Hand-over note after the visit to the national postal operator's central workshop

They are re-equipping the belt and ball-screw axes of their parcel gantries and will tender a framework contract for AC servo motors with a holding brake and an absolute encoder. With their machine builders' call-offs, plan on 3,000 a year. The lowest compliant bid wins, so factory cost must stay under about €1,400.

**Ratings**
- 48 N m continuous, 187 N m peak, 3,000 rpm; brake 70 N m.
- 3,000 N radial pull at the middle of the shaft end, including a pulley or coupling of up to 20 kg. Bearings to last 20,000 h at a mean 1,000 rpm.
- Hoist axes hang shaft down.

**What it must fit**
- Machine plate: 192 mm square, 130 mm register, four M12 on a 215 mm circle.
- Hubs: 32 k6 x 60 mm shaft, key 10 x 8 x 45, M12 centre thread.
- Existing drives: 400 V three-phase mains, 28 A continuous, 125 A peak, 24 V for the brake. They trip on a winding sensor at 150 °C and read sine, cosine and RS-485 position data.
- Existing plugs: M58 x 2 for power, brake and sensor, its cable arriving from the flange side; M23, eight-pole, for the encoder. Earth must make before any phase.

**Room and mass**
- At most 560 mm behind the flange face and 190 mm above the shaft axis.
- At most 70 kg, the limit of their maintenance hoists.

**Surroundings and upkeep**
- Unheated halls, -20 to 40 °C, paper dust and hosing: IP65.
- Nothing that needs cleaning between overhauls.
- Their own fitters must be able to change bearings, brake and encoder without touching the winding.

**Our side:** we turn, mill, grind, wind and assemble in house. Regular suppliers cover castings in sand and metal moulds, forgings, extrusions, sheet metal, stampings, plastic and rubber mouldings, gears, springs, plating and paint.

**Design reasoning**

**What the shaft and bearings must carry**

Two cases size the mechanics: 187 N m at the shaft, and 3,000 N acting 30 mm ahead of the flange face. The bearing centres lie 26.5 and 444 mm behind that face. The front bearing therefore sees 3,000 x 474 / 417.5 = 3,410 N, or about 3,550 N with its share of the rotor's weight.

A 6308, rated at 41 kN, gives (41 / 3.55)³ = 1,540 million turns, about 25,700 h at 1,000 rpm. A 6208 on the same 40 mm seat would give about 12,000 h and fail the target. The rear bearing sees only about 0.5 kN radially. With the shaft down it also carries about 23 kg of rotor and 20 kg of pulley, or 420 N. That makes about 1.1 kN combined, at which a 6206 lasts over 90,000 h.

The output end is weakest at the inner end of its keyway, 21.5 mm from the load, reckoned as a plain 27 mm bar. Bending of 64.5 N m gives 33 MPa and the peak torque gives 48 MPa in shear, together 90 MPa, or 180 with a notch factor of 2. C45 bears about 240 in reversed bending and yields above 300.

**Torque without a fan**

A fan would keep up the torque at speed, but it collects paper dust, and its hood adds about 90 mm to a 501 mm motor, past the 560 limit. An induction rotor also makes heat at standstill, with little but the shaft to carry it away. I choose permanent magnets and a large, lightly loaded air gap.

The 192 mm flange allows a 170 mm stator with a 116 mm bore, 264 mm long. At 48 N m the shear in the gap is 48 / (2π x 0.058² x 0.264) = 8.6 kPa, modest enough for natural cooling up to an expected 2,000 rpm.

Twelve tooth coils are wound straight onto the teeth, with heads only 14 mm beyond the stack. Distributed windings would need longer heads and more handwork. Four coils in series give 40 turns a phase, estimated at 1.95 N m per ampere. Then 48 N m takes 25 A and the peak, where the iron saturates, about 112 A, inside the drives' 28 and 125. More turns would cut the current, but the estimated voltage at 3,000 rpm is already 384 V cold on a 400 V supply. Five 1.18 mm wires in hand carry 25 A at 4.6 A/mm².

**A rotor that turns smoothly and keeps its magnets**

Eight poles against twelve teeth cog 24 times a turn, every 15°. I split the magnets into eight rings, each turned 1.875° from the last, which spreads them over one whole cogging step.

The core carries a steady field, so the cost aim decides for 88 plain DC01 sheets of 3 mm rather than 528 of thin electrical steel. One stamped shape carries the ribs that locate the magnets and eight keyways that set the stagger on one long key. Strip within 0.03 mm can shift the core's length by 2.6 mm either way. A shim picked from 0.2 to 5.8 mm takes that up.

A 0.5 mm glass bandage holds the magnets. At 3,000 rpm each 35 g magnet pulls 190 N. A ring of eight loads the bandage to 8 x 190 / 2π = 240 N over 16.5 mm², or 15 MPa of the several hundred it bears. A gap of 1 mm remains to the stator.

**Housing: light, and tight on the stator at every temperature**

The housing's section is about 93 cm², which weighs 10.6 kg over 424 mm in aluminium. Cast iron would weigh 28 kg and take the motor to about 79 kg, over the limit. Extruded 6063 needs little tooling and brings the corner channels for the flange screws with it.

The stator is shrunk in with 0.27 to 0.415 mm of interference. With the winding at the drive's trip and the seat at an assumed 135 °C, aluminium outgrows steel by 11.5 x 10⁻⁶ x 170 x 115 K = 0.22 mm. What is left should still hold at least 900 N m against the peak's 187, so no pins are needed. At 170 °C the bore opens by about 0.6 mm and the stator drops in.

**Brake and encoder stay put as the motor warms**

The rear bearing is the fixed one. If the front one were fixed, a 60 K rise would move the rear shield by 417 x 11.5 x 10⁻⁶ x 60 = 0.29 mm against the shaft, and the brake's 0.4 mm gap would open to about 0.7. So a cap clamps the rear bearing beside the brake, and the front one floats against a 250 N wave spring. A shim of 0.2 to 0.8 mm behind the rear bearing sets the gap.

Brake and encoder are bought complete, as developing either would break the cost aim. The encoder's taper sits in the shaft end. A flat spring keeps its case from turning and lets it follow the shaft.

**Shields: two castings, two processes**

The front shield's flange is solid and 18 mm thick, too thick for sound die casting, so it is sand-cast in A356. The rear shield has 5 mm walls, and 3,000 a year pay for a die in A380. Covers and connector shells follow it.

Each shield has a spigot, an O-ring, a dowel and four M8 screws. At 12 kN a screw and a friction of 0.12, they hold 4 x 12,000 x 0.12 x 0.095 = 547 N m, against 187.

The M12 screws sit 10.5 mm from the rounded root of the channels, so standard 24 mm washers do not fit and 20 mm ones are specified.

**Power outlet under 190 mm**

The outlet is 113 mm long. Standing on the housing it would reach about 208 mm above the axis. Laid along the motor it reaches 167 mm and faces the flange side, where the cable arrives. Base and hood part on a 35° slant, which opens the box for the fitter. Both bolt together on bare milled faces, so the shell is earthed through the housing.

The phase leads are 4 mm² and rise through a rubber grommet. Each of them has a loop to spare inside the box. Nothing with a cable on it turns.

**Building it and opening it again**

1. Wind and impregnate the stator, then lower it into the warm housing from the rear.
2. Build and balance the rotor, and add the front bearing and the brake's hub.
3. Assemble rear shield, shim, bearing, cap and brake on the bench, press them onto the shaft and check the gap by feeler.
4. Guide this unit in from the rear, then fit the front shield and the shaft seal.
5. Fit the connector, align the encoder and close the cover.

For overhaul, the brake's keyed plug is pulled inside the power connector. The rotor then comes out rearward with the brake and both bearings, past an untouched winding. The encoder is reached under its own lid.

**Check against the brief**

- 48 N m continuous: expected up to 2,000 rpm, to be tested. **Missed at 3,000 rpm**, where iron losses leave an estimated 31 to 38 N m. This is the price of having no fan. Before release the stator must get thinner, lower-loss sheets and a longer stack with fewer turns, or the bid is not compliant. Its length has to be worked out from the heat, within the 59 mm and 8.5 kg still free, and adds cost.
- 187 N m peak, 3,000 rpm, drive currents: to be tested. How much peak is left at 3,000 rpm, with up to 384 of 400 V taken, has to be worked out. Shaft, stator fit and shield screws carry the peak by calculation.
- Brake 70 N m: met cold by the bought unit's rating. Its maker must confirm 70 at the motor's heat.
- Radial load and bearing life: met by calculation, 25,700 h. Grease life is to be tested.
- Shaft down: met; the cap holds the 420 N on four M4 screws, good for over 4 kN each.
- Plate, hub, plug threads and encoder signals: met, drawn to the brief's sizes. The M58 plug's contact pattern and the drives' sensor type, here KTY84, must still be asked of the buyer.
- Length 501 of 560 mm, height 167 of 190 mm, mass 61.5 of 70 kg: met.
- Earth first: met, by 2.5 mm.
- IP65: to be tested.
- -20 to 40 °C: to be tested. The tightest stator fit stresses the housing to an estimated 154 MPa at -20 °C, against a yield of 160, so the thinnest wall has to be worked out.
- No cleaning: to be tested, as paper dust can settle in the housing's grooves. If that chokes the cooling, the extrusion must lose them.
- Overhaul by their own fitters: met for the encoder, though a new one must be aligned with current in the winding. **Missed for bearings and brake**, which come out with the magnetic rotor. Unguided, the rotor can snap against the stator and crush fingers, so before release a guide that holds it central must be designed, to be supplied with the motors. How stiff the guide must be, and how it keeps the rotor from being drawn back in, has to be worked out from the magnets' pull.
- €1,400: not costed, to be done before the bid. The extruded housing, the plain rotor strip, the die castings and the bought brake and encoder serve it.

Two more margins are thin. At the trip temperature, peak current opposes the magnets with an estimated 578 kA/m against a limit of 617; the worst magnet corner has to be calculated, or a stronger grade taken. The M12 washers press on the cast flange with 220 MPa at 33 kN, so settling must be tested, and the preload lowered if they sink in.

Neither change needed before release is in the model yet: it still has the 264 mm stator with its present sheets and turns, and it lacks the rotor guide.

design.py (build123d, millimetres) builds the pieces and their assembly, and ends with product, the parts list, where each made piece names the folder of its shop programs. Its other words: bodies: what moves as one, the first standing still; joins: how the copies of a body hold; joints: a tree, each at 0 in the pose drawn; cables: drawn only; order: each copy with the way it comes from, and how far; show: about six seconds of the product at work; stands: false if it is held, hung or bolted down; mounted: what a wall, door or bench holds; in_place: wound, tied or threaded where it sits; yearly: how many are made in a year; spec: the ratings, loads, sizes and flows of such a product; drives: what moves each axis; tools: tool points with their payload; tolerances: datums, sizes and fits that matter, by piece. Part 1 of 3:

FILE: design.py
"""Permanent-magnet synchronous servo motor, frame 192, 48 N m, with holding brake and absolute encoder.

Round pieces have their own z along the shaft, toward the rear, and their own y upward.
A size that ends in _X is a station along the shaft, measured from the flange face.
"""
from functools import cache
from math import cos, hypot, radians, sin, sqrt, tan

from build123d import *


# Fits and stock
PRESS, HEAVY_PRESS = 0.04, 0.08  # interference on the diameter
SLIP = 0.08  # clearance of pilots, on the diameter
K6, H7 = 0.01, 0.02  # the middle of these fields, on the diameter
STOCK, SAND_STOCK = 0.5, 2  # on machined faces of die castings and of sand castings
PIN_DRAFT = 2  # of core pins
LEAD = 0.5  # lead-in chamfer
EDGE_BREAK = 0.3  # on cut edges that a hand meets
RING_LEAD_L = 1.5  # an O-ring climbs LEAD over this length: 18 degrees, as in ISO 3601-2
GASKET_T, GASKET_GAP = 1, 0.8  # the receptacle's flat seal and the grommets' flanges, free and squeezed
CORD, GLAND_W, GLAND_DEPTH = 2, 2.5, 1.6  # O-rings, and their grooves in faces that meet metal to metal: 20% squeeze
PITCH = {2.5: 0.45, 3: 0.5, 4: 0.7, 5: 0.8, 8: 1.25, 12: 1.75}
TAP_DRILL = {2.5: 2.05, 3: 2.5, 4: 3.3, 5: 4.2, 8: 6.8, 12: 10.2}
CLEARANCE = {2.5: 2.9, 3: 3.4, 4: 4.5, 5: 5.5, 8: 9}
HEAD_D = {2.5: 4.5, 3: 5.5, 4: 7, 5: 8.5, 8: 13}  # ISO 4762
HEX_KEY = {2.5: 2, 3: 2.5, 4: 3, 5: 4, 8: 6}
DRILL_POINT = 140

FLANGE, FLANGE_T, FLANGE_CORNER_D, FLANGE_CORNER_R, FLANGE_EDGE = 192, 18, 245, 3, 0.6
AXIS_Z = FLANGE / 2
PILOT_D, PILOT_H, PILOT_BORE = 130, 4, 118
MOUNT_PCD, MOUNT_HOLE, MOUNT_CHAMFER = 215, 14, 0.2
MOUNT_SPOT_D, MOUNT_SPOT = 21, 0.5  # for ISO 4762 M12 on ISO 7092 washers, 20 across: 150 mm2, 220 MPa at 33 kN
SEAL_FACE_X = 1.5  # the seal's boss stands back, so that a hub on the shaft's shoulder turns free
SEAL_D, SEAL_W, SEAL_SEAT, SEAL_LIP_D = 62, 7, 9, 56  # DIN 3760
FRONT_BEARING = (40, 90, 23)  # 6308
FRONT_FLOOR_X, SHIM_T, WAVE_H = 11.5, 0.5, 3
SPRING_SHIM, BRAKE_SHIM = (70, 89.8), (50.1, 61.8)  # DIN 988, with their play
WAVE_D, WAVE_BORE, WAVE_T, WAVES = 89, 78, 0.8, 4
FRONT_BEARING_X = FRONT_FLOOR_X + SHIM_T + WAVE_H
FRONT_HUB_D, FRONT_HUB_X, SEAL_HUB_D = 104, 39, 75
FRONT_RECESS_X, FRONT_WEB_X, FRONT_PARTING = 5, 14, FLANGE_T / 2
RIBS, FRONT_RIB_T = 8, 6

# Housing
HOUSING, HOUSING_L = 191, 424
REAR_X = FLANGE_T + HOUSING_L
LEDGE, CHANNEL_R = 64.5, 14  # corner channels: their walls from the middle, and the root
GROOVES, GROOVE_DEPTH, RIB_R = [(36, 42), (47, 53), (56.5, 61.5)], 6, 1
SPIGOT_D, SPIGOT_BORE, SPIGOT_L, SEAT_L = 172, 162, 10, 11
SPIGOT_GROOVE_D, SPIGOT_GROOVE_W, SPIGOT_GROOVE_AT, SHIELD_RING_D = 168.8, 2.65, 4, 168
TIE_R, TIE_ANGLE, TIE_M, TIE_L, TIE_THREAD = 95, 35, 8, 25, 19
TIE_SINK_D, TIE_SINK = 15, 8.5
DOWEL_R, DOWEL_ANGLE, DOWEL_D, DOWEL_L, DOWEL_DEPTH, DOWEL_HOLE = 93, 55, 4, 12, 7, 4.3
LIFT_X, LIFT_OFFSET, LIFT_M, LIFT_THREAD, LIFT_SPOT_D, LIFT_SPOT = 79, 83, 8, 15, 20, 0.3  # for DIN 580 eye bolts
LEAD_HOLE_X, LEAD_HOLE_D = 365, 26
GROMMET_L, GROMMET_WALL, GROMMET_FLANGE_D = 12, 2, 32
BOX_SEAT = 0.3  # the power connector's seat is milled so deep and masked from the paint
EARTH_X, EARTH_Y, EARTH_M, EARTH_L = 396, 9, 5, 10  # on that bare seat
LOCK_WASHER = (5.3, 10, 0.5)  # DIN 137, pressed flat
LUG_T, LUG_TUBE, LUG_REACH = 1.7, 4.8, 15.75  # the earth terminal
LABEL_H, LABEL_T, LABEL_R = 30, 0.2, 2
RATING_X, RATING_L, CAUTION_X, CAUTION_L = 30, 74, 107, 45

# Stator: 12 tooth coils
STATOR_D, STATOR_BORE, STACK_X, STACK_L, SLOTS = 170, 116, 66, 264, 12
# The housing is shrunk on at 170 C. The fit alone holds the stator, from -20 C up to the drive's trip temperature
SHRINK_FIT = 0.27  # the least interference: a new die cuts the smallest blank, and the seat is honed up to its size
BLANK_BAND, SEAT_BAND = [0, 0.12], [-0.025, 0]
EXTRUDED_BORE, HONE_STOCK = STATOR_D - 1, 0.06  # the extrusion is drawn over a mandrel, true within 0.3; the seat is bored, then honed by so much a side
RUNOUT_D, RUNOUT_W = STATOR_D + 1, 6  # a groove for the hone to run out; the stack stops on its front wall
STACK_END_X = STACK_X + STACK_L
SHEET_T = 0.5  # the sheets come from one die, with an insulating bonding varnish, and are baked into one pack
NOTCH_W, NOTCH_DEPTH = 4, 1  # clocks the sheets in the stacking jig, and the stack on the mandrel that lowers it into the housing
TOOTH_W, SLOT_FLOOR, SLOT_MOUTH, SLOT_LIP, SLOT_R = 16, 74.5, 4.5, 61, 1
LINER_T, LINER_CUFF, WEDGE_W, WEDGE_T = 0.25, 3, 15.6, 1
WEDGE_AT, LINER_L = SLOT_LIP + LINER_T, STACK_L + 2 * LINER_CUFF  # the wedge lies on the liner's two flaps and laps each by 5.5
TURNS, STRANDS = 10, 5
SEPARATOR_T, SEPARATOR_W, SEPARATOR_CUFF = 0.5, 14.5, 10
SADDLE_H, SADDLE_R, FENCE_AT, FENCE_H, FENCE_T = 4, 1.5, 60, 13, 2
INSULATOR_D, INSULATOR_BORE, INSULATOR_T = 164, 155.4, 2
COIL_IN, COIL_OUT, COIL_HEAD, COIL_GAP = 62.6, 73.4, 10, 0.3
COIL_END_X = STACK_END_X + SADDLE_H + COIL_HEAD
SENSOR, SENSOR_R = (4, 9, 2), 70

# Rotor: 8 poles in 8 staggered rings
CORE_D, POLES, RINGS = 105, 8, 8
MAGNET_T, MAGNET_ARC, MAGNET_GAP, STAGGER = 4, 38, 0.5, 15 / 8
MAGNET_L = STACK_L / RINGS - MAGNET_GAP  # a magnet drops in between the ribs of the rings on either side, also on the thinnest strip
BANDAGE_T = 0.5
MAGNET_D = CORE_D + 2 * MAGNET_T
PLATE_HUB, PLATE_W, PLATE_RECESS_D, PLATE_RIM_D, PLATE_LAND, PLATE_RAMP = 8, 13, 100, 111, 2, 2
RING_T, RING_L, RING_BORE = 1, 9, 105
CORE_KEY_W, CORE_KEY_H, CORE_KEY_DEPTH, CORE_KEY_L = 8, 5, 3, STACK_L - 3  # key steel, DIN 6880; it ends within the shortest core
CORE_HOLE_D, CORE_HOLE_R = 8, 38
POLE_RIB_W, POLE_RIB_H = 6.1, 1  # between the magnets, with 0.15 of play to each
CORE_SHEET_T = 3  # the core carries a steady field, 5.5 away from the teeth, so it is stacked from plain steel: strip to EN 10140 class C, within 0.03
CORE_SHIM = (50.1, 61.8, 3)  # DIN 988, picked from 0.2 to 5.8 to fill the room between the rear end plate and the circlip
RING_SHEETS = round(STACK_L / RINGS / CORE_SHEET_T)
RING_TURN = 360 / POLES + STAGGER  # each ring's sheets sit on the key with the next of their eight keyways

OUTPUT_D, OUTPUT_L, OUTPUT_M, OUTPUT_THREAD = 32, 60, 12, 28
KEY_W, KEY_H, KEY_DEPTH = 10, 8, 5  # DIN 6885 A
OUTPUT_KEY_L, OUTPUT_KEY_X, BRAKE_KEY_L = 45, -31, 25
CORE_SEAT_D, COLLAR_D, COLLAR_W, NECK_D = 50, 58, 5, 44
COLLAR_X = STACK_X - PLATE_HUB
CORE_CLIP_X = STACK_END_X + PLATE_HUB + CORE_SHIM[2]
CORE_SEAT_END_X = CORE_CLIP_X + 10
BRAKE_SEAT_D, SHAFT_END_X = 35, 457
RELIEF_W, RELIEF_DEPTH, CENTRE_D = 2.5, 0.3, 10  # grinding reliefs, and the 60 degree centre at the rear
CIRCLIPS = {30: (28.6, 1.6, 1.5, 5, 3.5, 2), 35: (33, 1.6, 1.5, 5.6, 3.9, 2.5), 50: (47, 2.15, 2, 6.9, 5.1, 2.5)}  # DIN 471: groove, its width, thickness, lug, back, plier hole
TAPER_D, TAPER_L, TAPER_SLOPE, TAPER_M, TAPER_THREAD = 9, 9, 1 / 3, 4, 20  # the encoder's 1:3 taper

# Brake
BRAKE_D, BRAKE_L, BRAKE_BORE = 130, 36, 62
# The hub is pressed against its shoulder. The gap is set by the shim behind the rear bearing's outer ring, picked from 0.2 to 0.8
# in steps of 0.05, and checked by feeler before the rotor goes in; the shield comes off to change it, and the bearing stays on
BRAKE_GAP = 0.4
BRAKE_PILOT_D, BRAKE_PILOT_L, BRAKE_RING_L, BRAKE_SEAT_X = 102, 2, 3, 430
BRAKE_HUB_X, BRAKE_HUB_L, BRAKE_HUB_D = 382, 32, 52
BRAKE_FACE_X = BRAKE_SEAT_X + BRAKE_PILOT_L - BRAKE_L
BRAKE_SCREW_R, BRAKE_SCREW_ANGLE, BRAKE_M, BRAKE_SCREW_L, BRAKE_THREAD = 46.5, 22.5, 5, 40, 14
BRAKE_PLUG, BRAKE_PLUG_OUT = (9, 5, 10), 25  # wide, thick and how deep it sits; how far it stands out of its socket
BRAKE_PLUG_X, BRAKE_PLUG_Y, BRAKE_SOCKET_H, BRAKE_PLUG_HOLE = 396, -7, 81, 12  # the socket lies under a hole in the connector's seat

# Rear shield
REAR_D, REAR_T, REAR_EDGE_R, EAR_D, SMALL_EAR_D = 186, 11, 2, 18, 10
REAR_WALL, REAR_RIB_T, RIM_GROOVE_D, BOSS_D = 5, 3.5, 179, 10
REAR_BEARING = (30, 62, 16)  # 6206
REAR_BEARING_X, REAR_HUB_D, REAR_LIP_D = 436, 72, 52
CAP_D, CAP_BORE, CAP_T, CAP_SCREW_R, CAP_M, CAP_SCREW_L = 82, 52, 8, 36.5, 4, 30
CAP_NIP = 0.4  # the outer ring stands proud of the hub, so that the cap clamps it on the thinnest shim too
COVER_SEAT_D, COVER_SEAT_X, PLATEAU_D, PLATEAU_X = 128, 455, 103.4, 458

# Encoder
ENCODER_D, ENCODER_L, ENCODER_SHAFT_D, ENCODER_SCREW_L = 36.5, 29, 12, 50
ENCODER_SHAFT_L, ENCODER_SEAT = 36.5, 32  # from the end of the motor's shaft; the central screw bears on the seat
ARM_X, ARM_T, ARM_HUB_D, ARM_BORE, ARM_W, ARM_BOSS_D = 464, 0.3, 37, 16, 8, 7
ARM_FRAME, ARM_WINDOW, ARM_BEAM, ARM_SLOT = (77, 62), (60, 49), 1, 2.5
ARM_SCREW_R, ARM_INNER_R, ARM_M, ARM_SCREW_L, ARM_THREAD = 41, 14, 3, 6, 6.5
ENCODER_X = ARM_X + ARM_T
SOCKET, SOCKET_AT, SOCKET_ANGLE, PLUG_OUT = (12, 6, 8), 14, 180, 4

# Encoder cover and lid
COVER_D, COVER_BORE, COVER_END_X, COVER_DRAFT = 113, 104, 491.5, 0.8
COVER_X = COVER_SEAT_X
COVER_L = COVER_END_X - COVER_X
COVER_TAPER, COVER_CORE_TAPER = round(COVER_L * tan(radians(COVER_DRAFT)), 1), 0.9
COVER_THREAD, COVER_BOSS_D = 11, 8
COVER_RING_D, COVER_REBATE_D = 104, 108.6  # an O-ring in a rebate at each end, round the pilots of shield and lid
COVER_SCREW_R, COVER_RIB_D, COVER_M, COVER_SCREW_L = 57.5, 11, 4, 50
LID_H, LID_WALL, LID_EDGE_R, LID_EAR_T = 9.5, 3, 6, 4
LID_PILOT_D, LID_PILOT_L, LID_PILOT_WALL = 102, 3, 2
M23_X, M23_LEAN, PAD_W, PAD_H = 472, 20, 27, 62
PAD_HOLE, PAD_HOLE_DRAFT, PAD_STOCK, COVER_CORE_D = 20, 3, 0.8, 4
PAD_CORES, PAD_CORE_D, PAD_CORE_L = [(-8, 57.5), (8, 57.5)], 3, 3.5  # thin the pad from the shield's end
M23_FLANGE, M23_FLANGE_T, M23_HOLES, M23_M, M23_SCREW_L, M23_THREAD = 26, 3, 19.8, 2.5, 8, 6.5
M23_D, M23_BASE_H, M23_H = 23, 23, 39  # M23 x 1 signal receptacle
M23_SHANK_D, M23_SHANK_L = 18, 8

# Power connector; its heights count from its seat. Housing, base and hood meet on bare, milled faces, which earth the shell
BOX_X, BOX_L, BOX_W, BOX_H, BOX_DRAFT = 410, 80, 71, 69, 1  # BOX_X is its rear wall
JOINT_ANGLE, HOOD_FLANGE_T, HOOD_SPOT_D, HOOD_SPOT_Y, HOOD_SPOT = 35, 5, 10, 34.3, 2
BOX_SIDE, BOX_WALL, BOX_FLOOR = 9, 5, 4
BOX_SCREW_X, BOX_SCREW_Y, BOX_M, BOX_SCREW_L, BOX_THREAD = (345, 395), 20, 4, 12, 9.5
WINDOW_D, EARTH_WINDOW_W = 27, 12
BASE_RING, BASE_RING_D = (71.5, 58, 6), 77  # length, width and corner of the groove's middle line; the O-ring's bore
JOINT_RING, JOINT_RING_D, JOINT_RING_AT = (90, 57.2, 6), 88, 3.7  # likewise, and how far down the joint it begins
HOOD_SCREW_AT, HOOD_SCREW_Y, HOOD_M, HOOD_SCREW_L, HOOD_THREAD = (27, 60), 32.2, 3, 10, 8.5  # down the joint from the rear wall
MOUTH_X, BARREL_H, BARREL_D, BARREL_L, HOOD_W = 297, 42, 58.6, 36, 60.4
HOOD_ROOM, HOOD_ROOM_DROP = 50, 1.2  # at the rear, where it lies low to leave the O-ring a land
THREAD_D, THREAD_PITCH, THREAD_L, THREAD_RELIEF_W, THREAD_RELIEF_D = 58, 2, 11, 3.15, 55  # M58 x 2
MOUTH_D = 49
KEYWAY_W, KEYWAY_DEPTH = 5, 1.5  # from the rim inward: the plug's shell is keyed before a contact meets, and the hood takes its twist
LIP_AT, LIP_T, LIP_BORE = 20, 3, 38.4  # the insert comes in from behind and stops on this lip
INSERT_D, INSERT_AT, INSERT_L, INSERT_T, INSERT_RING_D, INSERT_PLAY = 45, 18, 14, 3, 41, 0.2
INSERT_NECK_D, INSERT_LAND, INSERT_LUGS = 41.8, 2.6, {45: 6, 225: 4}  # square lugs in notches of the lip, by angle and width
INSERT_NECK_L = RING_LEAD_L + INSERT_LAND  # the O-ring's lead-in, and the land that it seals on
GATE_FLAT = 21.9  # from the axis of insert and retainer: the gate's vestige stands on this flat, 0.6 clear of the hood
RETAINER_T = 2.5
INSERT_GROOVE_D, INSERT_GROOVE_W, INSERT_CLIP_T = 47.5, 1.85, 1.75  # DIN 472
# The contacts are crimped first and go in from behind; the retainer's sleeves then hold their collars.
# From the rim, the plug meets the keyway at 0, the insert's rib at 1, earth at 3.5, the phases at 6 and the signals at 9
POWER_PIN = dict(d=6, tip=12, collar=7.5, barrel=4.3, crimp=8, bore=2.8, way=5, r=10.2, first=45)  # for 4 mm2
EARTH_PIN = dict(POWER_PIN, tip=14.5)
SIGNAL_PIN = dict(d=2.5, tip=9, collar=4.2, barrel=2.2, crimp=5, bore=1.2, way=2.4, r=15, first=0)  # for 0.75 mm2
PIN_COLLAR_T, PIN_SEAT_L, CHAMBER_PLAY, CHAMBER_WALL = 1.5, 5, 0.3, 1.3
SLEEVE_L = INSERT_L - PIN_SEAT_L - PIN_COLLAR_T - INSERT_PLAY / 2
KEY_RIB, KEY_RIB_AT = (9, 2.5, 17), 2  # long, thick and high; off the middle
# Each signal pin stands in a well: over 9 of air and over 14 of creepage lie between it and a phase
WELL_D, WELL_BORE, WELL_H = 7.4, 5, 13

UP = (Align.CENTER, Align.CENTER, Align.MIN)
DOWN = (Align.CENTER, Align.CENTER, Align.MAX)


def polar(r, angle):
    return r * cos(radians(angle)), r * sin(radians(angle))


def square(r, first=45):
    """Four places on a circle."""
    return [polar(r, first + 90 * k) for k in range(4)]


def mirrored(r, angle):
    """Four places on a circle, symmetric about both axes."""
    return [polar(r, a) for a in (angle, 180 - angle, 180 + angle, -angle)]


TIES = mirrored(TIE_R, TIE_ANGLE)
SMALL_EARS = mirrored(DOWEL_R, DOWEL_ANGLE)
DOWEL = SMALL_EARS[0]
MOUNTS = square(MOUNT_PCD / 2)
CAP_SCREWS = square(CAP_SCREW_R)
BRAKE_SCREWS = square(BRAKE_SCREW_R, BRAKE_SCREW_ANGLE)
CAP_DOWEL, BRAKE_DOWEL = (0, -CAP_SCREW_R), (0, BRAKE_SCREW_R)
COVER_SCREWS = square(COVER_SCREW_R)
ARM_SCREWS = [(-ARM_SCREW_R, 0), (ARM_SCREW_R, 0)]
ENCODER_SCREWS = [(0, -ARM_INNER_R), (0, ARM_INNER_R)]
M23_SCREWS = square(M23_HOLES / sqrt(2))
BOX_SCREWS = [(x, side * BOX_SCREW_Y) for x in BOX_SCREW_X for side in (-1, 1)]
HOOD_SCREWS = [(-along, side * HOOD_SCREW_Y) for along in HOOD_SCREW_AT for side in (-1, 1)]
LIFTS = [(LIFT_X, -LIFT_OFFSET), (FLANGE_T + REAR_X - LIFT_X, LIFT_OFFSET)]


def half_section(*points):
    """The half section of a round piece, from (radius, z) or (radius, z, corner radius)."""
    with BuildSketch(Plane.XZ) as section:
        with BuildLine():
            Polyline(*[p[:2] for p in points], close=True)
        make_face()
        for r, z, *corner in points:
            if corner:
                fillet(section.vertices().sort_by_distance((r, z, 0))[0], corner[0])
    return section.sketch


def ring_section(bore, outside, z0, z1):
    return half_section((bore / 2, z0), (outside / 2, z0), (outside / 2, z1), (bore / 2, z1))


def point_length(d):
    return d / 2 / tan(radians(DRILL_POINT / 2))


def drill_depth(m, thread):
    return thread + 2 * PITCH[m]


@cache
def blind_hole(d, depth):
    """A drilled hole from z = 0 down."""
    with BuildPart() as hole:
        revolve(half_section((0, 0), (d / 2, 0), (d / 2, -depth), (0, -depth - point_length(d))), Axis.Z)
    return hole.part


@cache
def tapped_hole(m, thread):
    """A blind tapped hole from z = 0 down."""
    with BuildPart() as hole:
        add(blind_hole(TAP_DRILL[m], drill_depth(m, thread)))
        Cylinder(m / 2, thread, align=DOWN)
    return hole.part


def edge_break(d):
    """The chamfer at the mouth of a hole, from z = 0 down."""
    with BuildPart() as mouth:
        Cone(d / 2, d / 2 + EDGE_BREAK, EDGE_BREAK, align=DOWN)
    return mouth.part


def core_pins(z, way, places, d, depth):
    """Cored holes, d across at a face that looks along +z or -z."""
    with BuildPart() as pins:
        with Locations(*[(*p, z) for p in places]):
            Cone(d / 2, d / 2 - depth * tan(radians(PIN_DRAFT)), depth, align=UP, rotation=(90 + 90 * way, 0, 0))
    return pins.part


def facing(z, way=1):
    """A face at z that looks along +z or -z; x and y of places on it stay the piece's, if they are symmetric."""
    return Plane((0, 0, z), x_dir=(1, 0, 0), z_dir=(0, 0, way))


# ---------------------------------------------------------------- housing
TOP_FACE = Plane((0, HOUSING / 2, -FLANGE_T), x_dir=(0, 0, 1), z_dir=(0, 1, 0))


@cache
def housing_profile():
    with BuildSketch() as profile:
        Rectangle(HOUSING, HOUSING)
        with GridLocations(HOUSING, HOUSING, 2, 2):
            RectangleRounded(HOUSING - 2 * LEDGE, HOUSING - 2 * LEDGE, CHANNEL_R, mode=Mode.SUBTRACT)
        for near, far in GROOVES:
            with PolarLocations(HOUSING / 2, 4):
                with Locations((0, (near + far) / 2), (0, -(near + far) / 2)):
                    Rectangle(2 * GROOVE_DEPTH, far - near, mode=Mode.SUBTRACT)
        fillet([v for v in profile.vertices() if max(abs(v.X), abs(v.Y)) > HOUSING / 2 - GROOVE_DEPTH - 1], RIB_R)
        Circle(EXTRUDED_BORE / 2, mode=Mode.SUBTRACT)
    return profile.sketch


def housing_seat(end, way):
    """A shield's seat from that end inward."""
    seat = SPIGOT_D / 2
    return [(r, end + way * z) for r, z in [(seat + 0.7, 0), (seat, 2), (seat, SEAT_L), (EXTRUDED_BORE / 2 - LEAD, SEAT_L)]]


HOUSING_SEATS = [housing_seat(0, 1), housing_seat(HOUSING_L, -1)]
STATOR_SEAT = (STACK_X - FLANGE_T, STACK_END_X - FLANGE_T)
STATOR_WAY = [(RUNOUT_D / 2, HOUSING_L), (RUNOUT_D / 2, STATOR_SEAT[1] + 3), (STATOR_D / 2, STATOR_SEAT[1])]  # the stack's way in, and its lead-in
SEAT_FACE = TOP_FACE.offset(-BOX_SEAT)


def box_seat():
    """The power connector's seat, by station; it runs out in the first groove on each side."""
    with BuildSketch() as seat:
        with Locations((BOX_X - BOX_L / 2, 0)):
            RectangleRounded(BOX_L + 2, 2 * GROOVES[0][1] - 1, 10.5)
    return seat.sketch


def make_housing():
    with BuildPart() as housing:
        extrude(housing_profile(), HOUSING_L)
        chamfer(housing.faces().sort_by(Axis.Z)[-1].outer_wire().edges(), EDGE_BREAK)
        for bore in HOUSING_SEATS:
            revolve(half_section((0, bore[0][1]), *bore, (0, bore[-1][1])), Axis.Z, mode=Mode.SUBTRACT)
        revolve(half_section((0, HOUSING_L), *STATOR_WAY, (STATOR_D / 2, STATOR_SEAT[0]), (0, STATOR_SEAT[0])), Axis.Z, mode=Mode.SUBTRACT)
        revolve(ring_section(0, RUNOUT_D, STATOR_SEAT[0], STATOR_SEAT[0] + RUNOUT_W), Axis.Z, mode=Mode.SUBTRACT)
        for z, way in ((0, -1), (HOUSING_L, 1)):
            with Locations(facing(z, way)):
                with Locations(*TIES):
                    add(tapped_hole(TIE_M, TIE_THREAD), mode=Mode.SUBTRACT)
                with Locations((DOWEL[0], way * DOWEL[1])):
                    add(blind_hole(DOWEL_D - 0.02, DOWEL_DEPTH), mode=Mode.SUBTRACT)
        with BuildSketch(SEAT_FACE):
            add(box_seat())
        extrude(amount=1, mode=Mode.SUBTRACT)
        with Locations(SEAT_FACE):
            with Locations((LEAD_HOLE_X, 0)):
                CounterBoreHole(LEAD_HOLE_D / 2, GROMMET_FLANGE_D / 2 + LEAD, GASKET_GAP, 20)
            with Locations((BRAKE_PLUG_X, BRAKE_PLUG_Y)):
                Cylinder(BRAKE_PLUG_HOLE / 2, 20, align=DOWN, mode=Mode.SUBTRACT)
            with Locations((EARTH_X, EARTH_Y)):
                Cylinder(EARTH_M / 2, 20, align=DOWN, mode=Mode.SUBTRACT)
            with Locations(*BOX_SCREWS):
                add(tapped_hole(BOX_M, BOX_THREAD), mode=Mode.SUBTRACT)
        with Locations(TOP_FACE.offset(LEDGE - LIFT_SPOT - HOUSING / 2)):
            with Locations(*LIFTS):
                Cylinder(LIFT_SPOT_D / 2, CHANNEL_R, align=UP, mode=Mode.SUBTRACT)
                add(tapped_hole(LIFT_M, LIFT_THREAD), mode=Mode.SUBTRACT)
    return housing.part


# ---------------------------------------------------------------- shields
def spigot_outline(face, way):
    """The turned spigot with its O-ring groove, from the shield's face to its end."""
    r, root, near = (SPIGOT_D - SLIP) / 2, SPIGOT_GROOVE_D / 2, SPIGOT_GROOVE_AT
    far = near + SPIGOT_GROOVE_W
    return [(x, face + way * z) for x, z in [(r, 0), (r, near), (root, near), (root, far), (r, far), (r, SPIGOT_L - 1), (r - 1, SPIGOT_L)]]


@cache
def flange_outline():
    with BuildSketch() as outline:
        Rectangle(FLANGE, FLANGE)
        Circle(FLANGE_CORNER_D / 2, mode=Mode.INTERSECT)
        fillet(outline.vertices(), FLANGE_CORNER_R)
    return outline.sketch


@cache
def front_shield_casting():
    """Sand-cast, as the solid flange is too thick for a die; the wall grows from the hub out to the risers."""
    lip, seal_hub, seat, hub = SEAL_LIP_D / 2 - SAND_STOCK, SEAL_HUB_D / 2, FRONT_BEARING[1] / 2 - SAND_STOCK, FRONT_HUB_D / 2
    pilot, recess, spigot, room = PILOT_D / 2 + SAND_STOCK, PILOT_BORE / 2, SPIGOT_D / 2 + SAND_STOCK, SPIGOT_BORE / 2
    floor, back, end = FRONT_FLOOR_X + SAND_STOCK, FLANGE_T + SAND_STOCK, FLANGE_T + SPIGOT_L
    with BuildPart() as casting:
        with BuildSketch(Plane.XY.offset(FRONT_PARTING)):
            offset(flange_outline(), SAND_STOCK)
        extrude(amount=back - FRONT_PARTING, both=True, taper=1.5)
        Cylinder(room + 2, 3 * FLANGE_T, mode=Mode.SUBTRACT)
        revolve(half_section(
            (lip, FRONT_PARTING), (lip + 0.4, 0), (seal_hub, 0, 1), (seal_hub + 0.4, FRONT_RECESS_X, 3), (recess - 0.5, FRONT_RECESS_X, 3), (recess, -PILOT_H, 1),
            (pilot - 2, -PILOT_H), (pilot + 1, -SAND_STOCK, 3), (spigot + 4, -SAND_STOCK), (spigot + 4, back), (spigot + 0.2, back, 3), (spigot - 0.2, end), (room, end),
            (room - 0.6, FRONT_WEB_X, 3), (hub + 1, FRONT_WEB_X, 3), (hub, FRONT_HUB_X), (seat + 0.4, FRONT_HUB_X), (seat - 0.5, floor, 3), (lip + 0.3, floor)), Axis.Z)
        with BuildSketch(Plane.XY.offset(FRONT_RECESS_X + 1)):
            with PolarLocations((seal_hub + recess) / 2, RIBS):
                Rectangle(recess - seal_hub + 5, FRONT_RIB_T)
        extrude(amount=SEAL_FACE_X - FRONT_RECESS_X - 0.5, taper=5)
        with BuildSketch(Plane.XY.offset(FRONT_WEB_X - 1)):
            with PolarLocations((hub + room) / 2, RIBS, 180 / RIBS):
                Rectangle(room - hub + 4, FRONT_RIB_T)
        extrude(amount=end - FRONT_WEB_X - 2, taper=2)
    return casting.part


def front_shield_bore():
    """The bearing seat, the lip, the seal seat and the face of its boss, from the hub's end to the front."""
    seat, lip, seal = (FRONT_BEARING[1] + H7) / 2, SEAL_LIP_D / 2, SEAL_D / 2
    return [(seat + 1, FRONT_HUB_X), (seat, FRONT_HUB_X - 1), (seat, FRONT_FLOOR_X), (lip, FRONT_FLOOR_X), (lip, SEAL_SEAT), (seal, SEAL_SEAT),
            (seal, SEAL_FACE_X + 1), (seal + 0.4, SEAL_FACE_X), (SEAL_HUB_D / 2 + 1, SEAL_FACE_X), (SEAL_HUB_D / 2 + 1, -1)]


def make_front_shield():
    out, pilot = FLANGE_CORNER_D / 2 + 1, PILOT_D / 2
    with BuildPart() as shield:
        add(front_shield_casting())
        extrude(flange_outline(), FRONT_HUB_X + 1, both=True, mode=Mode.INTERSECT)
        revolve(half_section((pilot - LEAD, -PILOT_H), (pilot, LEAD - PILOT_H), (pilot, 0), (out, 0), (out, -PILOT_H)), Axis.Z, mode=Mode.SUBTRACT)
        revolve(half_section(*spigot_outline(FLANGE_T, 1), (out, FLANGE_T + SPIGOT_L), (out, FLANGE_T)), Axis.Z, mode=Mode.SUBTRACT)
        revolve(half_section((0, FRONT_HUB_X), *front_shield_bore(), (0, -1)), Axis.Z, mode=Mode.SUBTRACT)
        for z in (0, FLANGE_T):
            chamfer(shield.faces().filter_by(Plane.XY).filter_by_position(Axis.Z, z, z).sort_by(SortBy.AREA)[-1].outer_wire().edges(), FLANGE_EDGE)
        with Locations(facing(FLANGE_T)):
            with Locations(*MOUNTS):
                Hole(MOUNT_SPOT_D / 2, MOUNT_SPOT)
                add(edge_break(MOUNT_SPOT_D), mode=Mode.SUBTRACT)
            with Locations(*[(*p, -MOUNT_SPOT) for p in MOUNTS]):
                CounterSinkHole(MOUNT_HOLE / 2, MOUNT_HOLE / 2 + MOUNT_CHAMFER, FLANGE_T, 90)
            with Locations(DOWEL):
                add(blind_hole(DOWEL_HOLE, DOWEL_DEPTH), mode=Mode.SUBTRACT)
        with Locations(facing(0, -1)):
            with Locations(*TIES):
                CounterBoreHole(CLEARANCE[TIE_M] / 2, TIE_SINK_D / 2, TIE_SINK, FLANGE_T)
            for places, d in ((TIES, TIE_SINK_D), (MOUNTS, MOUNT_HOLE)):
                with Locations(*places):
                    add(edge_break(d), mode=Mode.SUBTRACT)
    return shield.part


# Levels of the rear shield as cast, from the face that lies on the housing
HUB_END, RING_END = REAR_BEARING_X + CAP_NIP - REAR_X - STOCK, BRAKE_SEAT_X - REAR_X - STOCK
PAD_TOP, PLATEAU = COVER_SEAT_X - REAR_X + STOCK, PLATEAU_X - REAR_X
REAR_FLOOR_X = REAR_BEARING_X + REAR_BEARING[2] + SHIM_T
HUB_FLOOR, REAR_WEB = REAR_FLOOR_X - REAR_X - STOCK, REAR_T - REAR_WALL
REAR_PINS = [(-STOCK, -1, SMALL_EARS, DOWEL_D - 0.6, DOWEL_DEPTH), (REAR_T, 1, TIES, TIE_M + 0.3, REAR_T + STOCK), (PAD_TOP, 1, COVER_SCREWS, COVER_M - 1, 9),
             *[(z, way, places, m, (PLATEAU - end) / 2) for places, m, end in ((CAP_SCREWS, CAP_M, HUB_END), (BRAKE_SCREWS, BRAKE_M, RING_END)) for z, way in ((end, -1), (PLATEAU, 1))]]


@cache
def rear_shield_casting():
    seat, lip, hub = REAR_BEARING[1] / 2 - STOCK, REAR_LIP_D / 2 - STOCK, REAR_HUB_D / 2
    spigot, room, ring = SPIGOT_D / 2 + STOCK, SPIGOT_BORE / 2, BRAKE_PILOT_D / 2 + STOCK
    groove, pad, ceiling = RIM_GROOVE_D / 2, COVER_SEAT_D / 2, PLATEAU - REAR_WALL + 0.5
    with BuildPart() as casting:
        with BuildSketch(Plane.XY.offset(-STOCK)) as outline:
            Circle(REAR_D / 2)
            with Locations(*TIES):
                Circle(EAR_D / 2)
            with Locations(*SMALL_EARS):
                Circle(SMALL_EAR_D / 2)
            fillet([v for v in outline.vertices() if abs(v.Y) > 1 and abs(hypot(v.X, v.Y) - REAR_D / 2) < 0.01], 3)
        extrude(amount=REAR_T + STOCK, taper=1.5)
        fillet(casting.edges().group_by(Axis.Z)[-1], REAR_EDGE_R)
        Cylinder(groove + 0.5, 3 * REAR_T, mode=Mode.SUBTRACT)
        revolve(half_section(
            (lip, HUB_FLOOR), (seat - 0.3, HUB_FLOOR, 0.8), (seat + 0.2, HUB_END), (hub - 0.5, HUB_END), (hub + 0.1, ceiling, 1),
            (ring - 5.2, ceiling, 1), (ring - 4.4, RING_END), (ring - 0.2, RING_END), (ring + 0.3, PAD_TOP - REAR_WALL, 1), (pad - 2, PAD_TOP - REAR_WALL, 3), (pad + 1, REAR_WEB, 3),
            (room - 0.6, REAR_WEB, 1), (room, -SPIGOT_L), (spigot - 0.2, -SPIGOT_L), (spigot + 0.3, REAR_WEB + 1, 0.8), (groove - 0.4, REAR_WEB + 1, 0.8), (groove, -STOCK),
            (groove + 1, -STOCK), (groove + 1, REAR_T), (pad + 0.2, REAR_T, 1), (pad, PAD_TOP), (PLATEAU_D / 2 + STOCK, PAD_TOP, 0.8), (PLATEAU_D / 2 + 0.3, PLATEAU), (lip + 0.3, PLATEAU)), Axis.Z)
        for places, d, end in ((CAP_SCREWS, BOSS_D, HUB_END), (BRAKE_SCREWS, BOSS_D + 0.4, RING_END), (COVER_SCREWS, COVER_BOSS_D + 0.6, -1.5), ([CAP_DOWEL], BOSS_D - 1, HUB_END), ([BRAKE_DOWEL], BOSS_D - 1, RING_END)):
            with BuildSketch(Plane.XY.offset(ceiling + 0.5)):
                with Locations(*places):
                    Circle(d / 2)
            extrude(amount=end - ceiling - 0.5, taper=1.5)
        with BuildSketch(Plane.XY.offset(REAR_T - 1)):
            with PolarLocations((ring + room) / 2, RIBS // 2):
                Rectangle(room - ring + 4, REAR_RIB_T + 0.5)
        extrude(amount=-REAR_T - SPIGOT_L + 3, taper=1.5)
        with BuildSketch(Plane.XY.offset(PLATEAU)):
            with Locations(*ARM_SCREWS):
                Circle(ARM_BOSS_D / 2)
        extrude(amount=ARM_X - PLATEAU_X, taper=3)
        for pins in REAR_PINS:
            add(core_pins(*pins), mode=Mode.SUBTRACT)
    return casting.part


def rear_shield_bore():
    """The bearing cap's pilot, the hub's face, the bearing seat and the lip, from the inside outward."""
    cap, seat, lip = (CAP_D + 2 * SLIP) / 2, (REAR_BEARING[1] + H7) / 2, REAR_LIP_D / 2
    face, floor = REAR_BEARING_X + CAP_NIP - REAR_X, REAR_FLOOR_X - REAR_X
    return [(cap, BRAKE_SEAT_X - REAR_X), (cap, face), (seat + LEAD, face), (seat, face + LEAD), (seat, floor), (lip, floor), (lip, PLATEAU_X - REAR_X)]


INNER_DOWELS = [(CAP_DOWEL, REAR_BEARING_X + CAP_NIP), (BRAKE_DOWEL, BRAKE_SEAT_X)]  # place, and the station of the face


def make_rear_shield():
    out, ring, ring_end = TIE_R + EAR_D, (BRAKE_PILOT_D - SLIP) / 2, BRAKE_SEAT_X - REAR_X
    seat, plateau = COVER_SEAT_X - REAR_X, PLATEAU_X - REAR_X
    with BuildPart() as shield:
        add(rear_shield_casting())
        revolve(half_section(*spigot_outline(0, -1), (out, -SPIGOT_L), (out, 0)), Axis.Z, mode=Mode.SUBTRACT)
        revolve(half_section((0, ring_end - 1), (0, ring_end), (ring - LEAD, ring_end), (ring, ring_end + LEAD), (ring, ring_end + BRAKE_RING_L), (ring + 1, ring_end + BRAKE_RING_L), (ring + 1, ring_end - 1)), Axis.Z, mode=Mode.SUBTRACT)
        revolve(half_section((0, ring_end), *rear_shield_bore(), (0, plateau)), Axis.Z, mode=Mode.SUBTRACT)
        revolve(half_section((PLATEAU_D / 2 - LEAD, plateau), (PLATEAU_D / 2, plateau - LEAD), (PLATEAU_D / 2, seat), (COVER_SEAT_D / 2 + 1, seat), (COVER_SEAT_D / 2 + 1, plateau)), Axis.Z, mode=Mode.SUBTRACT)
        for places, m in ((TIES, TIE_M), (CAP_SCREWS, CAP_M), (BRAKE_SCREWS, BRAKE_M)):
            with Locations(*places):
                Hole(CLEARANCE[m] / 2, 2 * REAR_T)
        with Locations(facing(seat)):
            with Locations(*COVER_SCREWS):
                add(tapped_hole(COVER_M, COVER_THREAD), mode=Mode.SUBTRACT)
        with Locations(*ARM_SCREWS):
            Hole(ARM_M / 2, 3 * REAR_T)
        with Locations(facing(0, -1)):
            with Locations((DOWEL[0], -DOWEL[1])):
                add(blind_hole(DOWEL_HOLE, DOWEL_DEPTH), mode=Mode.SUBTRACT)
            with Locations(*[(y, -z, REAR_X - x) for (y, z), x in INNER_DOWELS]):
                add(blind_hole(DOWEL_D - 0.02, DOWEL_DEPTH), mode=Mode.SUBTRACT)
    return shield.part


def make_bearing_cap():
    with BuildPart() as cap:
        revolve(ring_section(CAP_BORE, CAP_D, 0, CAP_T), Axis.Z)
        chamfer(cap.edges().filter_by(GeomType.CIRCLE), LEAD)
        with Locations(*CAP_SCREWS):
            Hole(CAP_M / 2, CAP_T)
        with Locations(CAP_DOWEL):
            Hole(DOWEL_HOLE / 2, CAP_T)
    return cap.part


# ---------------------------------------------------------------- encoder cover
COVER_EARS = square(COVER_SCREW_R, 45 + M23_LEAN)  # the cover is drawn with its pad upright
PAD_AT = M23_X - COVER_X
PAD_FACE = Plane((0, PAD_H, PAD_AT), x_dir=(1, 0, 0), z_dir=(0, 1, 0))


def cover_room():
    """The cored bore, with the stock of both ends."""
    with BuildPart() as room:
        revolve(half_section((0, -STOCK), (COVER_BORE / 2, -STOCK), (COVER_BORE / 2 - COVER_CORE_TAPER, COVER_L + STOCK), (0, COVER_L + STOCK)), Axis.Z)
    return room.part


COVER_REBATES = [[(COVER_REBATE_D / 2, end), (COVER_REBATE_D / 2, floor), (COVER_BORE / 2 - 2, floor)] for end, floor in ((0, GLAND_DEPTH), (COVER_L, COVER_L - GLAND_DEPTH))]


def cable_way(out):
    """The cored hole under the receptacle, from inside the cover to so far above the pad."""
    deep, slope = PAD_H / 3, tan(radians(PAD_HOLE_DRAFT))
    with BuildPart() as way:
        with Locations(PAD_FACE.offset(-deep)):
            Cone(PAD_HOLE / 2 - deep * slope, PAD_HOLE / 2 + out * slope, deep + out, align=UP)
    return way.part


@cache
def encoder_cover_casting():
    with BuildPart() as casting:
        with BuildSketch(Plane.XY.offset(-STOCK)) as outline:
            Circle(COVER_D / 2)
            with Locations(*COVER_EARS):
                Circle(COVER_RIB_D / 2)
            fillet([v for v in outline.vertices() if abs(v.Y) > 1], 1.5)
        extrude(amount=COVER_L + 2 * STOCK, taper=COVER_DRAFT)
        with BuildSketch(Plane.XY.offset(-STOCK)):
            with Locations((0, PAD_H + PAD_STOCK)):
                Rectangle(PAD_W, PAD_W / 2, align=(Align.CENTER, Align.MAX))
        extrude(amount=STOCK + PAD_AT + PAD_W / 2, taper=COVER_DRAFT)
        add([cover_room(), cable_way(2)], mode=Mode.SUBTRACT)
        for z, way in ((0, -1), (COVER_L, 1)):
            add(core_pins(z + way * STOCK, way, COVER_EARS, COVER_CORE_D, COVER_L / 2 + STOCK), mode=Mode.SUBTRACT)
        add(core_pins(-STOCK, -1, PAD_CORES, PAD_CORE_D, PAD_CORE_L), mode=Mode.SUBTRACT)
    return casting.part


def make_encoder_cover():
    with BuildPart() as cover:
        add(encoder_cover_casting())
        split(bisect_by=PAD_FACE, keep=Keep.BOTTOM)
        split(bisect_by=facing(0), keep=Keep.TOP)
        split(bisect_by=facing(COVER_L), keep=Keep.BOTTOM)
        for rebate in COVER_REBATES:
            revolve(half_section((0, rebate[0][1]), *rebate, (0, rebate[-1][1])), Axis.Z, mode=Mode.SUBTRACT)
        with Locations(*COVER_EARS):
            Hole(CLEARANCE[COVER_M] / 2, COVER_L)
        with Locations(PAD_FACE):
            with Locations(*M23_SCREWS):
                add(tapped_hole(M23_M, M23_THREAD), mode=Mode.SUBTRACT)
    return cover.part


@cache
def encoder_lid_casting():
    out, pilot, room = COVER_D / 2 - COVER_TAPER, LID_PILOT_D / 2 + STOCK, LID_PILOT_D / 2 - LID_PILOT_WALL
    with BuildPart() as casting:
        revolve(half_section((0, LID_H), (out - 0.3, LID_H, LID_EDGE_R), (out, -STOCK), (pilot + 0.1, -STOCK, 0.8), (pilot - 0.1, -LID_PILOT_L), (room + 0.3, -LID_PILOT_L),
                             (room - 0.3, LID_H - LID_WALL, 2), (0, LID_H - LID_WALL)), Axis.Z)
        with BuildSketch(Plane.XY.offset(-STOCK)):
            with Locations(*COVER_SCREWS):
                Circle(COVER_RIB_D / 2 - COVER_TAPER)
        extrude(amount=STOCK + LID_EAR_T, taper=2)
        with Locations(facing(LID_EAR_T)):
            with Locations(*COVER_SCREWS):
                Cone(4, 4.4, LID_H - LID_EAR_T, align=UP, mode=Mode.SUBTRACT)
    return casting.part


LID_FACE = [(LID_PILOT_D / 2 - LEAD, -LID_PILOT_L), (LID_PILOT_D / 2, LEAD - LID_PILOT_L), (LID_PILOT_D / 2, 0), (COVER_SCREW_R + COVER_RIB_D / 2, 0)]


def make_encoder_lid():
    with BuildPart() as lid:
        add(encoder_lid_casting())
        revolve(half_section(*LID_FACE, (LID_FACE[-1][0], -LID_PILOT_L)), Axis.Z, mode=Mode.SUBTRACT)
        with Locations(*COVER_SCREWS):
            Hole(CLEARANCE[COVER_M] / 2, LID_EAR_T)
    return lid.part


def make_encoder_grommet():
    """Seats in the taper of the cable way, under the receptacle; z = 0 is the pad."""
    out, taper = PAD_HOLE / 2, GROMMET_L * tan(radians(PAD_HOLE_DRAFT))
    bore = out - taper - GROMMET_WALL
    with BuildPart() as grommet:
        revolve(half_section((out, 0), (out - 0.1, GASKET_GAP), (bore + 0.3, GASKET_GAP), (bore, -GROMMET_L, 1), (out - taper, -GROMMET_L)), Axis.Z)
    return grommet.part


def make_torque_arm():
    """A flat spring: two thin beams carry the hub in a frame, and two more, square to them, carry the frame.
    It is stiff about the shaft, and lets the encoder follow the shaft along it and across it."""
    (wide, high), (window_w, window_h) = ARM_FRAME, ARM_WINDOW
    beam_y, slot_x = window_h / 2 - ARM_SLOT - ARM_BEAM / 2, wide / 2 - ARM_BEAM - ARM_SLOT / 2
    with BuildPart() as arm:
        with BuildSketch():
            RectangleRounded(wide, high, 6)
            RectangleRounded(window_w, 2 * beam_y - ARM_BEAM, 2, mode=Mode.SUBTRACT)
            with GridLocations(0, window_h - ARM_SLOT, 1, 2):
                SlotOverall(window_w, ARM_SLOT, mode=Mode.SUBTRACT)
            with GridLocations(2 * slot_x, 0, 2, 1):
                SlotOverall(window_h, ARM_SLOT, rotation=90, mode=Mode.SUBTRACT)
            Circle(ARM_HUB_D / 2)
            Rectangle(ARM_W, 2 * beam_y)
            with Locations(*ARM_SCREWS):
                RectangleRounded(ARM_BOSS_D, ARM_W, 1)
            Circle(ARM_BORE / 2, mode=Mode.SUBTRACT)
            with Locations(*ARM_SCREWS, *ENCODER_SCREWS):
                Circle(CLEARANCE[ARM_M] / 2, mode=Mode.SUBTRACT)
        extrude(amount=ARM_T)
    return arm.part


# ---------------------------------------------------------------- power connector
# Base and hood have their origin at the foot of the rear wall, x along the shaft and z upward.
JOINT = Plane((0, 0, BOX_H), x_dir=(cos(radians(JOINT_ANGLE)), 0, sin(radians(JOINT_ANGLE))), z_dir=(-sin(radians(JOINT_ANGLE)), 0, cos(radians(JOINT_ANGLE))))
MOUTH = Plane((MOUTH_X - BOX_X, 0, BARREL_H), x_dir=(0, 1, 0), z_dir=(1, 0, 0))
BOX_FEET = [(x - BOX_X, y) for x, y in BOX_SCREWS]
BASE_GLAND = facing(0, -1) * Pos(-BOX_L / 2, 0)
JOINT_GLAND = JOINT * Pos(-JOINT_RING_AT - JOINT_RING[0] / 2, 0)


def gland(length, width, corner):
    """An O-ring's groove about that middle line, from z = 0 down."""
    with BuildPart() as groove:
        with BuildSketch():
            RectangleRounded(length + GLAND_W, width + GLAND_W, corner + GLAND_W / 2)
            RectangleRounded(length - GLAND_W, width - GLAND_W, corner - GLAND_W / 2, mode=Mode.SUBTRACT)
        extrude(amount=-GLAND_DEPTH)
    return groove.part


@cache
def connector_base_casting():
    top = BOX_H + 1
    with BuildPart() as casting:
        with BuildSketch(Plane.XY.offset(top)):
            with Locations((-BOX_L / 2, 0)):
                RectangleRounded(BOX_L, BOX_W, 3)
        extrude(amount=-top - STOCK, taper=BOX_DRAFT)
        with BuildSketch(Plane.XY.offset(top)):
            with Locations((-BOX_L / 2, 0)):
                RectangleRounded(BOX_L - 2 * BOX_WALL, BOX_W - 2 * BOX_SIDE, 4)
        extrude(amount=BOX_FLOOR - top, taper=BOX_DRAFT, mode=Mode.SUBTRACT)
        fillet(casting.faces().filter_by(Plane.XY).sort_by(Axis.Z)[1].edges(), 1)
        with BuildSketch(Plane.XY.offset(BOX_FLOOR)):
            with Locations((LEAD_HOLE_X - BOX_X, 0)):
                Circle(WINDOW_D / 2 + 0.3)
            with Locations(((LEAD_HOLE_X + EARTH_X) / 2 - BOX_X, EARTH_Y)):
                SlotCenterToCenter(EARTH_X - LEAD_HOLE_X, EARTH_WINDOW_W + 0.6)
            with Locations((BRAKE_PLUG_X - BOX_X, BRAKE_PLUG_Y)):
                Circle(BRAKE_PLUG_HOLE / 2 + 0.3)
        extrude(amount=-BOX_FLOOR - STOCK, taper=4, mode=Mode.SUBTRACT)
        split(bisect_by=JOINT.offset(STOCK), keep=Keep.BOTTOM)
    return casting.part

def make_connector_base():
    with BuildPart() as base:
        add(connector_base_casting())
        split(bisect_by=facing(0), keep=Keep.TOP)
        split(bisect_by=JOINT, keep=Keep.BOTTOM)
        for face, ring in ((BASE_GLAND, BASE_RING), (JOINT_GLAND, JOINT_RING)):
            with Locations(face):
                add(gland(*ring), mode=Mode.SUBTRACT)
        with Locations(*BOX_FEET):
            Hole(CLEARANCE[BOX_M] / 2, 2 * BOX_FLOOR)
        with Locations(JOINT):
            with Locations(*HOOD_SCREWS):
                add(tapped_hole(HOOD_M, HOOD_THREAD), mode=Mode.SUBTRACT)
    return base.part


def hood_loft(*rows):
    """From round to square along the barrel's axis; rows are (distance from the mouth, width, corner radius, drop below the axis)."""
    with BuildPart() as body:
        for along, width, corner, drop in rows:
            with BuildSketch(MOUTH.offset(along)):
                with Locations((0, -drop)):
                    RectangleRounded(width, width, corner)
        loft(ruled=True)
    return body.part


HOOD_L, STOP_AT = BOX_X - MOUTH_X, LIP_AT + LIP_T
CLIP_AT = INSERT_AT + INSERT_L + RETAINER_T + INSERT_PLAY / 2
SEAT_END = CLIP_AT + INSERT_GROOVE_W + 3


def insert_lugs(play, reach):
    """The lugs that clock the insert, or with play their notches."""
    with BuildSketch() as lugs:
        for angle, width in INSERT_LUGS.items():
            Rectangle(reach, width + play, rotation=angle, align=(Align.MIN, Align.CENTER))
    return lugs.sketch


@cache
def connector_hood_casting():
    neck, mouth, seat = THREAD_L + THREAD_RELIEF_W, MOUTH_D / 2 - STOCK, INSERT_D / 2 - STOCK
    with BuildPart() as casting:
        with BuildSketch(MOUTH.offset(HOOD_L)):
            with Locations((0, HOOD_W / 2)):
                Rectangle(BOX_W, BOX_H, align=(Align.CENTER, Align.MAX))
        extrude(amount=1 - BOX_L, taper=0.7)
        split(bisect_by=JOINT.offset(HOOD_FLANGE_T), keep=Keep.BOTTOM)
        add(hood_loft((neck, BARREL_D, BARREL_D / 2 - 0.2, 0), (BARREL_L, BARREL_D + 0.5, BARREL_D / 2 + 0.05, 0), (HOOD_L, HOOD_W, 0.5, 0)))
        with Locations(MOUTH):
            Cone(THREAD_D / 2 + 0.05, BARREL_D / 2 - 0.05, neck, align=UP)
        add(hood_loft((SEAT_END, INSERT_D + 0.6, INSERT_D / 2 + 0.1, 0), (HOOD_L, HOOD_ROOM, 2, HOOD_ROOM_DROP)), mode=Mode.SUBTRACT)
        with Locations(MOUTH):
            Cone(mouth + 0.2, mouth - 0.4, LIP_AT - STOCK, align=UP, mode=Mode.SUBTRACT)
        with Locations(MOUTH.offset(STOP_AT + STOCK)):
            Cone(seat - 0.3, seat + 0.2, SEAT_END - STOP_AT - STOCK, align=UP, mode=Mode.SUBTRACT)
        with BuildSketch(MOUTH):
            Rectangle(KEYWAY_W + 0.6, MOUTH_D / 2 + KEYWAY_DEPTH + 0.3, align=(Align.CENTER, Align.MIN))
        extrude(amount=LIP_AT - STOCK, taper=1, mode=Mode.SUBTRACT)
        with BuildSketch(MOUTH.offset(STOP_AT + STOCK)):
            Circle(LIP_BORE / 2 + 0.2)
            add(insert_lugs(0.5, INSERT_NECK_D / 2 + 0.3))
        extrude(amount=-LIP_T - 2 * STOCK, taper=2.5, mode=Mode.SUBTRACT)
        split(bisect_by=JOINT.offset(-STOCK), keep=Keep.TOP)
    return casting.part


MOUTH_BORE = [(MOUTH_D / 2 + LEAD, 0), (MOUTH_D / 2, LEAD), (MOUTH_D / 2, LIP_AT)]
INSERT_BORE = [(INSERT_D / 2 + 0.3, SEAT_END), (INSERT_D / 2, SEAT_END - 1), (INSERT_D / 2, STOP_AT)]
GROOVE_RAMP = [(INSERT_D / 2 + LEAD, CLIP_AT), (INSERT_D / 2, CLIP_AT - RING_LEAD_L)]  # leads the O-ring out of the circlip's groove


def make_connector_hood():
    thread, relief, neck = THREAD_D / 2, THREAD_RELIEF_D / 2, THREAD_L + THREAD_RELIEF_W
    with BuildPart() as cutter:
        for bore in (MOUTH_BORE, INSERT_BORE, GROOVE_RAMP):
            revolve(half_section((0, bore[0][1]), *bore, (0, bore[-1][1])), Axis.Z)
        revolve(ring_section(LIP_BORE, INSERT_GROOVE_D, CLIP_AT, CLIP_AT + INSERT_GROOVE_W), Axis.Z)
        revolve(half_section((thread - 1.3, 0), (thread, 1.3), (thread, THREAD_L), (relief, THREAD_L), (relief, neck), (thread + 2, neck), (thread + 2, 0)), Axis.Z)
    with BuildPart() as hood:
        add(connector_hood_casting())
        split(bisect_by=JOINT, keep=Keep.TOP)
        with Locations(MOUTH):
            add(cutter.part, mode=Mode.SUBTRACT)
        with BuildSketch(JOINT.offset(HOOD_FLANGE_T - HOOD_SPOT)):
            for x, y in HOOD_SCREWS:
                SlotCenterPoint((x, 1.2 * y), (x, y / HOOD_SCREW_Y * HOOD_SPOT_Y), HOOD_SPOT_D)
        extrude(amount=HOOD_W / 2, mode=Mode.SUBTRACT)
        with Locations(JOINT):
            with Locations(*HOOD_SCREWS):
                Hole(CLEARANCE[HOOD_M] / 2, HOOD_FLANGE_T)
    return hood.part


GATE_FACE = Plane.YZ.offset(GATE_FLAT)


def pin_places(pin):
    return square(pin["r"], pin["first"])


def make_connector_insert():
    """z = 0 is the face that the plug meets. Each contact has a chamber of its own, open to the rear."""
    out, neck, nose = (INSERT_D - INSERT_PLAY) / 2, INSERT_NECK_D / 2, LIP_BORE / 2 - INSERT_PLAY
    stop = STOP_AT - INSERT_AT
    step = stop + INSERT_NECK_L
    with BuildPart() as insert:
        revolve(half_section((0, 0), (nose - LEAD, 0), (nose - 0.1, LEAD), (nose, stop), (neck - LEAD, stop, 0.2), (neck, stop + RING_LEAD_L, 1), (neck, step), (out, step), (out - 0.1, INSERT_L),
                             (out - 2.2, INSERT_L), (out - 2.3, step + 2), (nose - 2.2, step), (nose - 2.3, INSERT_T), (0, INSERT_T)), Axis.Z)
        split(bisect_by=GATE_FACE, keep=Keep.BOTTOM)
        with BuildSketch(Plane.XY.offset(stop)):
            add(insert_lugs(0, neck))
            Circle(neck - LEAD - 0.2, mode=Mode.INTERSECT)
            Circle(nose - 1, mode=Mode.SUBTRACT)
        extrude(amount=-LIP_T)
        with BuildSketch():
            with Locations((0, KEY_RIB_AT)):
                SlotOverall(*KEY_RIB[:2], rotation=90)
        extrude(amount=-KEY_RIB[2], taper=0.8)
        with Locations(*pin_places(SIGNAL_PIN)):
            Cone(WELL_D / 2 - 0.12, WELL_D / 2, WELL_H, align=DOWN)
            Cone(WELL_BORE / 2 + 0.12, WELL_BORE / 2, WELL_H, align=DOWN, mode=Mode.SUBTRACT)
        for pin in (POWER_PIN, SIGNAL_PIN):
            chamber = (pin["collar"] + CHAMBER_PLAY) / 2
            with Locations(*[(*p, INSERT_L) for p in pin_places(pin)]):
                Cone(chamber + CHAMBER_WALL + 0.12, chamber + CHAMBER_WALL, INSERT_L - INSERT_T, align=DOWN)
                Cone(chamber, chamber + 0.1, INSERT_L - PIN_SEAT_L, align=DOWN, mode=Mode.SUBTRACT)
                Hole((pin["d"] - PRESS) / 2, INSERT_L)
    return insert.part


def make_contact_retainer():
    """Threaded over the leads before they are crimped; its sleeves reach into the chambers. z = 0 lies on the insert."""
    with BuildPart() as retainer:
        Cylinder((INSERT_D - INSERT_PLAY) / 2, RETAINER_T, align=UP)
        split(bisect_by=GATE_FACE, keep=Keep.BOTTOM)
        for pin in (POWER_PIN, SIGNAL_PIN):
            sleeve, way = pin["collar"] / 2, pin["way"] / 2
            with Locations(*[(*p, -SLEEVE_L) for p in pin_places(pin)]):
                Cone(sleeve, sleeve + 0.1, SLEEVE_L, align=UP)
                Cone(way, way + 0.12, SLEEVE_L + RETAINER_T, align=UP, mode=Mode.SUBTRACT)
    return retainer.part


def pin_outline(pin):
    """A contact from its tip to the end of its crimp barrel; z = 0 is the insert's face."""
    r, collar, barrel, back = pin["d"] / 2, pin["collar"] / 2, pin["barrel"] / 2, PIN_SEAT_L + PIN_COLLAR_T
    return [(r / 2, -pin["tip"]), (r, r - pin["tip"]), (r, PIN_SEAT_L), (collar, PIN_SEAT_L), (collar, back), (barrel, back), (barrel, back + pin["crimp"])]


def contact_pin(pin):
    outline = pin_outline(pin)
    with BuildPart() as contact:
        revolve(half_section((0, outline[0][1]), *outline, (0, outline[-1][1])), Axis.Z)
        with Locations(facing(outline[-1][1])):
            add(blind_hole(pin["bore"], pin["crimp"] - 0.5), mode=Mode.SUBTRACT)
    return contact.part


def make_power_pin():
    return contact_pin(POWER_PIN)


def make_earth_pin():
    return contact_pin(EARTH_PIN)


def make_signal_pin():
    return contact_pin(SIGNAL_PIN)


def make_lead_grommet():
    """Lines the housing's lead hole; the base presses on its flange. z = 0 is the underside of the flange."""
    out, bore = LEAD_HOLE_D / 2, LEAD_HOLE_D / 2 - GROMMET_WALL
    with BuildPart() as grommet:
        revolve(half_section((out, 0), (GROMMET_FLANGE_D / 2, 0), (GROMMET_FLANGE_D / 2 - 0.1, GASKET_T), (bore, GASKET_T, 1), (bore - 0.3, -GROMMET_L, 1), (out - 0.3, -GROMMET_L)), Axis.Z)
    return grommet.part


def label(length):
    with BuildPart() as film:
        with BuildSketch():
            RectangleRounded(length, LABEL_H, LABEL_R)
        extrude(amount=LABEL_T)
    return film.part


def make_rating_plate():
    return label(RATING_L)


def make_caution_label():
    return label(CAUTION_L)


# ---------------------------------------------------------------- stator
HALF_PITCH = 180 / SLOTS


def slot_outline(inset=0, lip=SLOT_LIP):
    """A slot between two parallel teeth, about the x axis: from one lip over the floor to the other."""
    c, s = cos(radians(HALF_PITCH)), sin(radians(HALF_PITCH))
    flank, floor = TOOTH_W / 2 + inset, SLOT_FLOOR - inset
    side = [(lip, (lip * s - flank) / c), (floor * c + flank * s, floor * s - flank * c)]
    return [*side, (floor / c, 0), *[(x, -y) for x, y in reversed(side)]]
